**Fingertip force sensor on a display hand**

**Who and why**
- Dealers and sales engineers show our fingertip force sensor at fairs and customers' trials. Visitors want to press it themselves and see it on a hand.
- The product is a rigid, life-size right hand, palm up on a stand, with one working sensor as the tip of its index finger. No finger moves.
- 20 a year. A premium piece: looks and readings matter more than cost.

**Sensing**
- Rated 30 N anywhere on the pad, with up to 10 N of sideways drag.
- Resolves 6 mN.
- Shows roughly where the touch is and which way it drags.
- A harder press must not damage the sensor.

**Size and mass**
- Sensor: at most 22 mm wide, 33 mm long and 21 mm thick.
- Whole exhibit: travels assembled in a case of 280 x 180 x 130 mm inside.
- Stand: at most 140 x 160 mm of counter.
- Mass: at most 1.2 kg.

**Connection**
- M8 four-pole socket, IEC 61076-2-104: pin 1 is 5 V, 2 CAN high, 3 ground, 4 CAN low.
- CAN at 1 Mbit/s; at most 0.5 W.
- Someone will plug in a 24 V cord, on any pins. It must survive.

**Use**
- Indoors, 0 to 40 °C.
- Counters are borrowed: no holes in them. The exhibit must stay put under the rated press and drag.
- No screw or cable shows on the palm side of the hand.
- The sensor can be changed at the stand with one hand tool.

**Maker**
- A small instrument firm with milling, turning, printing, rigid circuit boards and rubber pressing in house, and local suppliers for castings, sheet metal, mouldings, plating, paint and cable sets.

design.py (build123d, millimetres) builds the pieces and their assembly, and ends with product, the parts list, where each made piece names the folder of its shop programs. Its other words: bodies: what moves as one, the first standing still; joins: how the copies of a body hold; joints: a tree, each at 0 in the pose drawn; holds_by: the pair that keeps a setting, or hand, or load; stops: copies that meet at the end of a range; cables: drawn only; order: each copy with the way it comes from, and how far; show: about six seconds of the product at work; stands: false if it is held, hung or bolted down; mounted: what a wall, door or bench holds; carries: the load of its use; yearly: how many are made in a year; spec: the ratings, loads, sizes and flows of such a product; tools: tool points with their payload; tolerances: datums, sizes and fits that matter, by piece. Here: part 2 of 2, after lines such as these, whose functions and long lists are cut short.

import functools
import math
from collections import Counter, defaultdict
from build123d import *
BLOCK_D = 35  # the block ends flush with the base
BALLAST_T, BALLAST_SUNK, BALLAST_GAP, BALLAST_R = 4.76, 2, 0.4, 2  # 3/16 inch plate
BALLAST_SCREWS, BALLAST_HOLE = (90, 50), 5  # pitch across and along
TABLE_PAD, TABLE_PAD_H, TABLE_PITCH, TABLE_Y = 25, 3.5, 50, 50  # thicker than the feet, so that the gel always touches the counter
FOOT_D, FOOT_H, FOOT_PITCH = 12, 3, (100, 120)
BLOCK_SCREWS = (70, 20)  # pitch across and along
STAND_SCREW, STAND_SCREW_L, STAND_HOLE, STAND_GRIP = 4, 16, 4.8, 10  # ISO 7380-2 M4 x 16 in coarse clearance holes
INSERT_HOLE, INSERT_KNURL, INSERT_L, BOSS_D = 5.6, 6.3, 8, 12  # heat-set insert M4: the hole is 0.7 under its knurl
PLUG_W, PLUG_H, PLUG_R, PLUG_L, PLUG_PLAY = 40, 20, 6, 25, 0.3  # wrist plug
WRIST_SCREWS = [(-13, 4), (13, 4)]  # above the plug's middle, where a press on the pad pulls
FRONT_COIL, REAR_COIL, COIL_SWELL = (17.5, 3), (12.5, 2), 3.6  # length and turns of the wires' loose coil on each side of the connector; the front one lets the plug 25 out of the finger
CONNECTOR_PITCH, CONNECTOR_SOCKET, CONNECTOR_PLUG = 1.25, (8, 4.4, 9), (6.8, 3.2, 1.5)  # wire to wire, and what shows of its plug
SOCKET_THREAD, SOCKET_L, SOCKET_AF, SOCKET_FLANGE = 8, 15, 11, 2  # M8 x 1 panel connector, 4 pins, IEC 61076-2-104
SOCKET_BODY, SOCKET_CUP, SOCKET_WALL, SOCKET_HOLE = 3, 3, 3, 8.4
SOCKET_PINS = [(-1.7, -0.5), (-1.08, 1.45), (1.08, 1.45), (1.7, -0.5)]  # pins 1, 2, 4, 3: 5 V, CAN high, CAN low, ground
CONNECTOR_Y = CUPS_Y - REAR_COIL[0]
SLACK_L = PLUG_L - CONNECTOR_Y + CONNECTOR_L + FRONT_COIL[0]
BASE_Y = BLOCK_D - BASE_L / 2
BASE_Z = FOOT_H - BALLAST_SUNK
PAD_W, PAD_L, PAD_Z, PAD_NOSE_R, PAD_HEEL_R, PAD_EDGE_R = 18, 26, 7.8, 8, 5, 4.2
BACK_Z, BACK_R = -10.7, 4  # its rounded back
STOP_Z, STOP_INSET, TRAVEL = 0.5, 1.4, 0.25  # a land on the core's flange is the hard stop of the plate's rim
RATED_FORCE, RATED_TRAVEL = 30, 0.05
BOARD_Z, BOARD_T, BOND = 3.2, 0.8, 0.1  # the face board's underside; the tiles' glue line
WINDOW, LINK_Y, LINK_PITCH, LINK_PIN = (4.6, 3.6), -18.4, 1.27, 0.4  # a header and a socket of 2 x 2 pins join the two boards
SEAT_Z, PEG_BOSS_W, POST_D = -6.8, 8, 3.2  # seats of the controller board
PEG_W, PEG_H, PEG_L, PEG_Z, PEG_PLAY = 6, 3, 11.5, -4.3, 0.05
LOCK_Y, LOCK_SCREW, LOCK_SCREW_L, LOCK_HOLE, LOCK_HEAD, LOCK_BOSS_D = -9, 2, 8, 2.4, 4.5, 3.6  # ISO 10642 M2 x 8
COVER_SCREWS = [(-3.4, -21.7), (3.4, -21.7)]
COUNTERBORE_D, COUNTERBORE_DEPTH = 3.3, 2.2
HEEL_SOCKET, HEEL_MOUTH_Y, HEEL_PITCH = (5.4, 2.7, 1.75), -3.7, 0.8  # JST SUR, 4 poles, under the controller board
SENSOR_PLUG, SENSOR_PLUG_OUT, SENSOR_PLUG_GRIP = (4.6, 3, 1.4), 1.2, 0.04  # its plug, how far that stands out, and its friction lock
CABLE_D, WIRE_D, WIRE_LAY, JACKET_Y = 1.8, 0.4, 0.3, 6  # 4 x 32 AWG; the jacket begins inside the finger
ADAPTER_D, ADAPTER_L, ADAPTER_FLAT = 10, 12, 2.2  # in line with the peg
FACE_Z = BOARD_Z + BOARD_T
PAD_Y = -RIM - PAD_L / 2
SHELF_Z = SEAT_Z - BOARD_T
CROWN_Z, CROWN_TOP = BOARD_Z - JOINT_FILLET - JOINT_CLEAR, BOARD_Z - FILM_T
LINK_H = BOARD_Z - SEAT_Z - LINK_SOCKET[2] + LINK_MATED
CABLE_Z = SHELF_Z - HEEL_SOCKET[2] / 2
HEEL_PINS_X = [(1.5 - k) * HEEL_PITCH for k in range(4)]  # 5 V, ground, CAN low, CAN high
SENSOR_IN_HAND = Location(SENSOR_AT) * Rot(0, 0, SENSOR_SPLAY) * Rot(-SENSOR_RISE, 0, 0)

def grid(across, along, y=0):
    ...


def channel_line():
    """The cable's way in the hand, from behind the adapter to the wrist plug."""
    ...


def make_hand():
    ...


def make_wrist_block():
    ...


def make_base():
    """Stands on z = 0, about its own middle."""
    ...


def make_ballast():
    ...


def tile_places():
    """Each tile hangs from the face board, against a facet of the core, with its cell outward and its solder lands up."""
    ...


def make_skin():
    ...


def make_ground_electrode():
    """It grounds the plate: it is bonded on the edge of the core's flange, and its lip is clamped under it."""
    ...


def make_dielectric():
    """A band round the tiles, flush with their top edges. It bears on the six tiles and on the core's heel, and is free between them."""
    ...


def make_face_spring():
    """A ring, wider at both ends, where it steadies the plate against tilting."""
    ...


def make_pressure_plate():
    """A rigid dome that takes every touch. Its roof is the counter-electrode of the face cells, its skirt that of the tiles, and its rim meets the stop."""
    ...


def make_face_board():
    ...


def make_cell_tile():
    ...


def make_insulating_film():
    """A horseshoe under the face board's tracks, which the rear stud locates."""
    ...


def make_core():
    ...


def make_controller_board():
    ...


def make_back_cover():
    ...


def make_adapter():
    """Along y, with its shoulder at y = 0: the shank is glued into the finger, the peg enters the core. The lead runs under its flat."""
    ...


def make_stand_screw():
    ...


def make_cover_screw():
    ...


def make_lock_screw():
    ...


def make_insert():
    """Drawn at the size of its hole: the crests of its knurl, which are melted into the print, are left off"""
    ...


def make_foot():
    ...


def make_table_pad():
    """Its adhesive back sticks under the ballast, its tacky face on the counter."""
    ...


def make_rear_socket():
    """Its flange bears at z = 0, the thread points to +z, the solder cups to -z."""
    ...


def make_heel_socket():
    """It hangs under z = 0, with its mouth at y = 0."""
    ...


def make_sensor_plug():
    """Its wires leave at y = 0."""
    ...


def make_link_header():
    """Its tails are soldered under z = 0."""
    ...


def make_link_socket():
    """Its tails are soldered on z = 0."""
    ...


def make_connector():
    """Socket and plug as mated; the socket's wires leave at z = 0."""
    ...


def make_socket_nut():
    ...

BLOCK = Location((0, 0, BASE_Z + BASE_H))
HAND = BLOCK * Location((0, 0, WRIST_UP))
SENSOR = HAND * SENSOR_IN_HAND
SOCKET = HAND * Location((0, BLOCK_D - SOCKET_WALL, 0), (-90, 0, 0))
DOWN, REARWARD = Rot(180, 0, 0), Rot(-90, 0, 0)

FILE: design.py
if __name__ == "__main__":
    insert, stand_screw, cover_screw, foot, table_pad, tile = make_insert(), make_stand_screw(), make_cover_screw(), make_foot(), make_table_pad(), make_cell_tile()
    assembly = Compound(children=[
        Location((0, BASE_Y, BASE_Z)) * make_base(),  # Base-1
        Location((0, BASE_Y, FOOT_H)) * make_ballast(),  # Ballast-1
        *[Location((x, y, FOOT_H)) * foot for x, y in grid(*FOOT_PITCH, BASE_Y)],  # Foot
        *[Location((side * TABLE_PITCH / 2, BASE_Y + TABLE_Y, FOOT_H)) * table_pad for side in (-1, 1)],  # Table pad
        BLOCK * make_wrist_block(),  # Wrist block-1
        HAND * make_hand(),  # Hand-1
        *[Location((x, y, FOOT_H + BALLAST_T)) * DOWN * insert for x, y in grid(*BALLAST_SCREWS, BASE_Y)],  # Insert
        *[BLOCK * Location(spot) * DOWN * insert for spot in grid(*BLOCK_SCREWS, BLOCK_D / 2)],  # Insert
        *[HAND * Location((x, PLUG_L, z)) * REARWARD * insert for x, z in WRIST_SCREWS],  # Insert
        *[Location((x, y, FOOT_H)) * DOWN * stand_screw for x, y in grid(*BALLAST_SCREWS, BASE_Y)],  # Stand screw
        *[BLOCK * Location((x, y, -STAND_GRIP)) * DOWN * stand_screw for x, y in grid(*BLOCK_SCREWS, BLOCK_D / 2)],  # Stand screw
        *[HAND * Location((x, BLOCK_D, z)) * REARWARD * stand_screw for x, z in WRIST_SCREWS],  # Stand screw
        SOCKET * make_rear_socket(),  # Rear socket-1
        SOCKET * Location((0, 0, SOCKET_WALL)) * make_socket_nut(),  # Socket nut-1
        HAND * Location((0, CONNECTOR_Y, 0)) * REARWARD * make_connector(),  # Connector-1
        SENSOR * Location((0, 0, PEG_Z)) * make_adapter(),  # Adapter-1
        SENSOR * make_core(),  # Core-1
        SENSOR * Location((0, 0, CROWN_TOP)) * make_insulating_film(),  # Insulating film-1
        SENSOR * Location((0, 0, BOARD_Z)) * make_face_board(),  # Face board-1
        SENSOR * Location((0, LINK_Y, BOARD_Z)) * make_link_header(),  # Link header-1
        *[SENSOR * place * tile for place in tile_places()],  # Cell tile
        SENSOR * make_dielectric(),  # Dielectric-1
        SENSOR * Location((0, 0, FACE_Z)) * make_face_spring(),  # Face spring-1
        SENSOR * make_pressure_plate(),  # Pressure plate-1
        SENSOR * make_ground_electrode(),  # Ground electrode-1
        SENSOR * make_skin(),  # Skin-1
        SENSOR * Location((0, 0, SHELF_Z)) * make_controller_board(),  # Controller board-1
        SENSOR * Location((0, LINK_Y, SEAT_Z)) * make_link_socket(),  # Link socket-1
        SENSOR * Location((0, HEEL_MOUTH_Y, SHELF_Z)) * make_heel_socket(),  # Heel socket-1
        SENSOR * Location((0, HEEL_MOUTH_Y + SENSOR_PLUG_OUT, CABLE_Z)) * make_sensor_plug(),  # Sensor plug-1
        SENSOR * make_back_cover(),  # Back cover-1
        *[SENSOR * Location((x, y, BACK_Z + COUNTERBORE_DEPTH)) * DOWN * cover_screw for x, y in COVER_SCREWS],  # Cover screw
        SENSOR * Location((0, LOCK_Y, BACK_Z)) * DOWN * make_lock_screw(),  # Lock screw-1
    ])


def spot(frame, *point):
    return list((frame * Location(point)).position)


def way(frame, *direction):
    return list((frame * Location(direction)).position - frame.position)


def copies(name, first, last):
    return [f"{name}-{k}" for k in range(first, last + 1)]


def cable(d, colour, frame, course):
    """Through points of one frame, each with its heading."""
    return {"d": d, "finish": f"{colour} rubber", "through": [["hand", spot(frame, *at), way(frame, *Vector(heading).normalized())] for at, heading in course]}


def jacket():
    """From under the adapter through the channel to the room in the wrist. It lies loose, and slides when the plug is drawn out."""
    line, start = channel_line(), Plane(SENSOR_IN_HAND * Location((0, JACKET_Y, CABLE_Z)))
    behind = Plane(SENSOR_IN_HAND * Location((0, ADAPTER_L, CABLE_Z)))
    return cable(CABLE_D, "black", HAND, [(start.origin, start.y_dir), (behind.origin, behind.y_dir), *((line @ (k / 10), line % (k / 10)) for k in range(1, 11))])


def sensor_wire(pin_x, core, colour):
    """From its pole of the sensor's plug to its place in the jacket."""
    ends = [(pin_x, HEEL_MOUTH_Y + SENSOR_PLUG_OUT, CABLE_Z), (core[0], JACKET_Y, CABLE_Z + core[1])]
    return cable(WIRE_D, colour, SENSOR, [(end, (0, 1, 0)) for end in ends])


def coiled_wire(y, length, turns, start, end, colour):
    """A loose coil along the wrist, between two places of its section. With the hand drawn off, the connector hangs free between plug and block."""
    frame, steps = HAND * Location((0, y, 0)) * REARWARD, 10 * turns

    def coil(share):
        place = Vector(start) + (Vector(end) - Vector(start)) * share**2 * (3 - 2 * share)
        place += place.normalized() * COIL_SWELL * math.sin(math.pi * share) ** 2
        return place.rotate(Axis.Z, 360 * turns * share) + Vector(0, 0, length * share)

    return cable(WIRE_D, colour, frame, [(coil(k / steps), coil(k / steps + 0.001) - coil(k / steps)) for k in range(steps + 1)])


PLUS, GROUND, CAN_LOW, CAN_HIGH = "brown", "blue", "black", "white"
CORES = (PLUS, CAN_HIGH, CAN_LOW, GROUND)
JACKET_CORES = [(i * WIRE_LAY, j * WIRE_LAY) for i, j in ((-1, -1), (-1, 1), (1, 1), (1, -1))]
CONNECTOR_PINS = [((k - 1.5) * CONNECTOR_PITCH, 0) for k in range(4)]
OUT, ALONG = way(SENSOR, 0, 0, 1), way(SENSOR, 0, -1, 0)
IN = way(SENSOR, 0, 0, -1)
PAD_MIDDLE = spot(SENSOR, 0, PAD_Y, PAD_Z)

product = {
    "name": "Fingertip tactile sensor on a display hand",
    "yearly": 20,
    "pieces": {
        "Base": {"folder": "base", "material": "PETG", "finish": "#2b2b2d plastic"},
        "Wrist block": {"folder": "wrist_block", "material": "PETG", "finish": "#2b2b2d plastic"},
        "Hand": {"folder": "hand", "material": "PETG", "finish": "#232325 plastic"},
        "Ballast": {"folder": "ballast", "material": "mild steel S235", "finish": "zinc steel"},
        "Adapter": {"folder": "adapter", "material": "stainless steel 17-4 PH H900", "finish": "stainless steel", "threads": [{"male": False, "d": LOCK_SCREW, "pitch": 0.4, "from": [0, LOCK_Y, -PEG_H / 2], "to": [0, LOCK_Y, PEG_H / 2]}]},
        "Core": {"folder": "core", "material": "aluminium 6061-T6", "finish": "nickel"},
        "Back cover": {"folder": "back_cover", "material": "aluminium 6061-T6", "finish": "#0c0c0e paint"},
        "Skin": {"folder": "skin", "material": "silicone", "finish": "#1d1e3a rubber"},
        "Ground electrode": {"folder": "ground_electrode", "material": "silicone", "finish": "black rubber"},  # carbon-filled, conductive
        "Dielectric": {"folder": "dielectric", "material": "silicone", "finish": "#d9c9a8 rubber"},  # filled with barium titanate: permittivity 8, Shore 40 A, 1.3 MPa
        "Face spring": {"folder": "face_spring", "material": "silicone", "finish": "#d9c9a8 rubber"},  # solid sheet, filled with barium titanate: permittivity 8, Shore 15 A, 0.4 MPa
        "Pressure plate": {"folder": "pressure_plate", "material": "aluminium 6061-T6", "finish": "nickel"},
        "Insulating film": {"folder": "insulating_film", "material": "PET", "finish": "#d08a20 plastic"},
        "Face board": {"folder": "face_board", "material": "FR4", "finish": "green plastic"},
        "Cell tile": {"folder": "cell_tile", "material": "FR4", "finish": "green plastic"},
        "Controller board": {"folder": "controller_board", "material": "FR4", "finish": "green plastic"},
        "Stand screw": {"bought": "flanged button head socket screw M4 x 16, ISO 7380-2, with locking patch", "material": "steel", "finish": "blackened steel", "grams": 2.1,
                        "threads": [{"male": True, "d": STAND_SCREW, "pitch": 0.7, "from": [0, 0, 0], "to": [0, 0, -STAND_SCREW_L]}]},
        "Insert": {"bought": f"heat-set insert M4 x {INSERT_L}, knurl {INSERT_KNURL}, for a hole of {INSERT_HOLE}", "material": "brass", "finish": "brass", "grams": 1,
                   "threads": [{"male": False, "d": STAND_SCREW, "pitch": 0.7, "from": [0, 0, 0], "to": [0, 0, -INSERT_L]}]},
        "Table pad": {"bought": f"washable tacky gel pad with self-adhesive back, {TABLE_PAD} x {TABLE_PAD}, {TABLE_PAD_H} thick", "material": "silicone", "finish": "black rubber", "grams": 2.2},
        "Foot": {"bought": "FOOT 12x3"},
        "Cover screw": {"bought": "ISO4762 M1.6x5", "finish": "stainless steel"},
        "Lock screw": {"bought": "ISO10642 M2x8", "finish": "stainless steel"},  # set with weak thread lock, as are the cover screws
        "Rear socket": {"bought": "M8 panel connector, 4 pins, rear mount, solder cups, 30 V 3 A", "material": "brass", "finish": "nickel", "grams": 6,  # its pins stand in a plastic insert
                        "threads": [{"male": True, "d": SOCKET_THREAD, "pitch": 1, "from": [0, 0, 0], "to": [0, 0, SOCKET_L]}]},
        "Socket nut": {"bought": "ISO4035 M8x1"},  # with this fine pitch it is sold as ISO 8675
        "Connector": {"bought": "wire-to-wire plug and socket, 1.25 mm, 4 poles, keyed, crimp contacts, 1 A", "material": "PA6", "finish": "white plastic", "grams": 0.4},  # two halves, drawn mated
        "Heel socket": {"bought": "JST SM04B-SURS-TF socket, 0.8 mm, 4 poles, 30 V 0.5 A", "material": "PA6", "finish": "white plastic", "grams": 0.03},
        "Sensor plug": {"bought": "JST 04SUR-32S plug, 0.8 mm, 4 poles, keyed, 30 V 0.5 A", "material": "PA6", "finish": "white plastic", "grams": 0.02},
        "Link header": {"bought": f"surface-mount pin header, 2 x 2 poles, 1.27 mm, {LINK_H:g} high, 1 A", "material": "PA6", "finish": "black plastic", "grams": 0.07},
        "Link socket": {"bought": "surface-mount socket strip, 2 x 2 poles, 1.27 mm, 4.4 high, 1 A", "material": "PA6", "finish": "black plastic", "grams": 0.06},
    },
    "bodies": {"hand": ["Base-1"], "pad": ["Pressure plate-1", "Skin-1", "Ground electrode-1"]},
    "joins": [
        # The knurled inserts are melted in with a hot tip
        *([name, "Base-1", "press"] for name in copies("Insert", 1, 4)),
        *([name, "Wrist block-1", "press"] for name in copies("Insert", 5, 8)),
        *([name, "Hand-1", "press"] for name in copies("Insert", 9, 10)),
        *([name, "Ballast-1", "glue"] for name in copies("Foot", 1, 4) + copies("Table pad", 1, 2)),
        *([name, "Face board-1", "solder"] for name in copies("Cell tile", 1, 6)),
        *([name, "Core-1", "glue"] for name in copies("Cell tile", 1, 6)),
        ["Adapter-1", "Hand-1", "glue"],
        ["Link header-1", "Face board-1", "solder"],
        ["Link socket-1", "Controller board-1", "solder"],
        ["Heel socket-1", "Controller board-1", "solder"],
        ["Sensor plug-1", "Heel socket-1", "press"],
        ["Insulating film-1", "Core-1", "glue"],
        ["Face board-1", "Insulating film-1", "glue"],
        # Silicone is bonded with silicone adhesive on a primer, the electrode to the plate and to the flange's edge with a conductive one
        *(["Dielectric-1", name, "glue"] for name in copies("Cell tile", 1, 6)),
        ["Face spring-1", "Face board-1", "glue"],
        ["Ground electrode-1", "Pressure plate-1", "glue"],
        ["Skin-1", "Ground electrode-1", "glue"],
    ],
    # The plate is bonded on its spring and on the dielectric, which guides it in shear, and carries the pad's two caps. Their walls flex between its rim and the flange,
    # and their lips stay screwed tight between core and cover
    "joints": [{"name": "press", "type": "slide", "on": "hand", "moves": "pad", "at": PAD_MIDDLE, "axis": IN, "range": [0, TRAVEL], "holds_by": "load"}],
    "stops": [{"joint": "press", "at": TRAVEL, "between": ["Pressure plate-1", "Core-1"]}],
    # Rails: 5 V, 100 mA at most, from the host through pins 1 and 3 of the rear socket, the connector in the wrist and the plug in the sensor's heel to the controller board
    # (resettable fuse, surge and reverse diodes); 3.3 V, 70 mA, from its regulator to the microcontroller, the CAN transceiver and, by two pins of the link, the face board's converter.
    # Sensor: twelve cells and a reference on the converter's inputs, read over I2C by the link's other two pins; the ground electrode joins the plate to the core,
    # which the cover screws' pads ground. CAN leaves at 1 Mbit/s by pins 2 and 4. Nothing is driven, so there is no stop circuit.
    # A wrong M8 cord may put 24 V + 10 % on any pins: above 9 V a zener diode shuts the regulator off, the transceiver stands 58 V and its surge diodes 36 V,
    # and a PTC, which is part of the termination, throttles that to 15 mA.
    "cables": [
        jacket(),
        *map(sensor_wire, HEEL_PINS_X, JACKET_CORES[::-1], (PLUS, GROUND, CAN_LOW, CAN_HIGH)),
        *(coiled_wire(PLUG_L - SLACK_L, *FRONT_COIL, *wire) for wire in zip(JACKET_CORES, CONNECTOR_PINS, CORES)),
        *(coiled_wire(CONNECTOR_Y, *REAR_COIL, *wire) for wire in zip(CONNECTOR_PINS, SOCKET_PINS, CORES)),
    ],
    # The sensor is built, closed and calibrated as a unit. The hand's lead gets both its plugs on the bench, and is drawn in from the wrist, small plug first;
    # then the adapter is glued on its round side, so that the lead stays free. To change the sensor: take out the lock screw, slide it off the peg and unplug it.
    "order": [
        {"group": "cells", "steps": [
            {"put": ["Face board-1"]},
            {"put": ["Link header-1"], "from": IN, "travel": 5},
            # The board lies face down on a flat plate. Each tile stands on that plate, squared against its notch, and is soldered in the open inside corner;
            # the twelve fillets are inspected and the cells tested before the core hides them
            *({"put": [name], "from": way(SENSOR * place, 0, 0, 1), "travel": 5} for name, place in zip(copies("Cell tile", 1, 6), tile_places())),
        ]},
        {"group": "controller", "steps": [
            {"put": ["Controller board-1"]},
            {"put": ["Link socket-1"], "from": OUT, "travel": 5},
            {"put": ["Heel socket-1"], "from": IN, "travel": 5},
        ]},
        {"group": "sensor", "steps": [
            {"put": ["Core-1"]},
            {"put": ["Insulating film-1"], "from": OUT, "travel": 5},
            {"put": ["@cells"], "from": OUT, "travel": 15},
            {"put": ["Dielectric-1"], "from": OUT, "travel": 12},
            {"put": ["Face spring-1"], "from": OUT, "travel": 5},
            # The skirt slides over the dielectric on its wet adhesive. Plate and caps cure held 0.18 below their place, which leaves the spring's preload when they are let go
            {"put": ["Pressure plate-1"], "from": OUT, "travel": 8},
            # Electrode and skin are stretched over the flange, and their lips are seen to lie under it before the cover goes on
            {"put": ["Ground electrode-1"], "from": OUT, "travel": 12},
            {"put": ["Skin-1"], "from": OUT, "travel": 12},
            {"put": ["@controller"], "from": IN, "travel": 10},
            {"put": ["Back cover-1"], "from": IN, "travel": 15},
            {"put": copies("Cover screw", 1, 2), "from": IN, "travel": 10},
            {"put": ["Sensor plug-1"], "from": way(SENSOR, 0, 1, 0), "travel": 8},
        ]},
        {"group": "hand", "steps": [
            {"put": ["Hand-1"]},
            {"put": copies("Insert", 9, 10), "from": [0, 1, 0], "travel": 12},
            {"put": ["Connector-1"], "from": [0, 1, 0], "travel": 35},
            {"put": ["Adapter-1"], "from": ALONG, "travel": 20},
            {"put": ["@sensor"], "from": ALONG, "travel": 20},
            {"put": ["Lock screw-1"], "from": IN, "travel": 12},
        ]},
        {"group": "arm", "steps": [
            {"put": ["Wrist block-1"]},
            {"put": copies("Insert", 5, 8), "from": [0, 0, -1], "travel": 12},
            {"put": ["Rear socket-1"], "from": [0, -1, 0], "travel": 50},
            {"put": ["Socket nut-1"], "from": [0, 1, 0], "travel": 15},
            {"put": ["@hand"], "from": [0, -1, 0], "travel": 35},
            {"put": copies("Stand screw", 9, 10), "from": [0, 1, 0], "travel": 20},
        ]},
        {"put": ["Base-1"]},
        {"put": copies("Insert", 1, 4), "from": [0, 0, -1], "travel": 20},
        {"put": ["@arm"], "from": [0, 0, 1], "travel": 20},
        {"put": copies("Stand screw", 5, 8), "from": [0, 0, -1], "travel": 45},
        {"put": ["Ballast-1"], "from": [0, 0, -1], "travel": 15},
        {"put": copies("Stand screw", 1, 4), "from": [0, 0, -1], "travel": 20},
        {"put": copies("Foot", 1, 4) + copies("Table pad", 1, 2), "from": [0, 0, -1], "travel": 5},
    ],
    # The peg's play is less than milling usually scatters, so peg and socket are gauged, each to its own side of the size.
    "tolerances": {
        "Core": {"features": [{"at": [side * PEG_W / 2, -PEG_L / 2, PEG_Z], "size": [0, 0.04]} for side in (-1, 1)]},
        "Adapter": {"features": [{"at": [side * (PEG_W - PEG_PLAY) / 2, -PEG_L / 2, 0], "size": [-0.04, 0]} for side in (-1, 1)]},
    },
    "carries": [{"on": ["Skin-1"], "newtons": RATED_FORCE, "way": IN}],
    "tools": [{"on": "Skin-1", "at": PAD_MIDDLE, "payload_kg": round(RATED_FORCE / 9.81, 2)}],
    "spec": {"grams": 1000, "volts": 5, "watts": 0.5, "celsius": [0, 40], "mates": [["Rear socket-1", "M8x1"]],
             "loads": [{"on": "Skin-1", "newtons": RATED_FORCE, "way": IN, "at": PAD_MIDDLE}]},
    # Without its pads' grip it takes a touch of up to 7 N. For the full 30 N its two gel pads hold the ballast to the counter, which needs no hole; they peel off it by hand.
    "stands": False, "mounted": ["Ballast-1"],
    "show": [
        {"move": {"press": RATED_TRAVEL / 2}, "seconds": 0.5}, {"move": {"press": 0}, "seconds": 0.5},
        {"move": {"press": RATED_TRAVEL}, "seconds": 2}, {"move": {"press": 0}, "seconds": 1},
        *({"move": {"press": depth}, "seconds": 0.5} for depth in (RATED_TRAVEL, 0, TRAVEL, 0)),
    ],
}
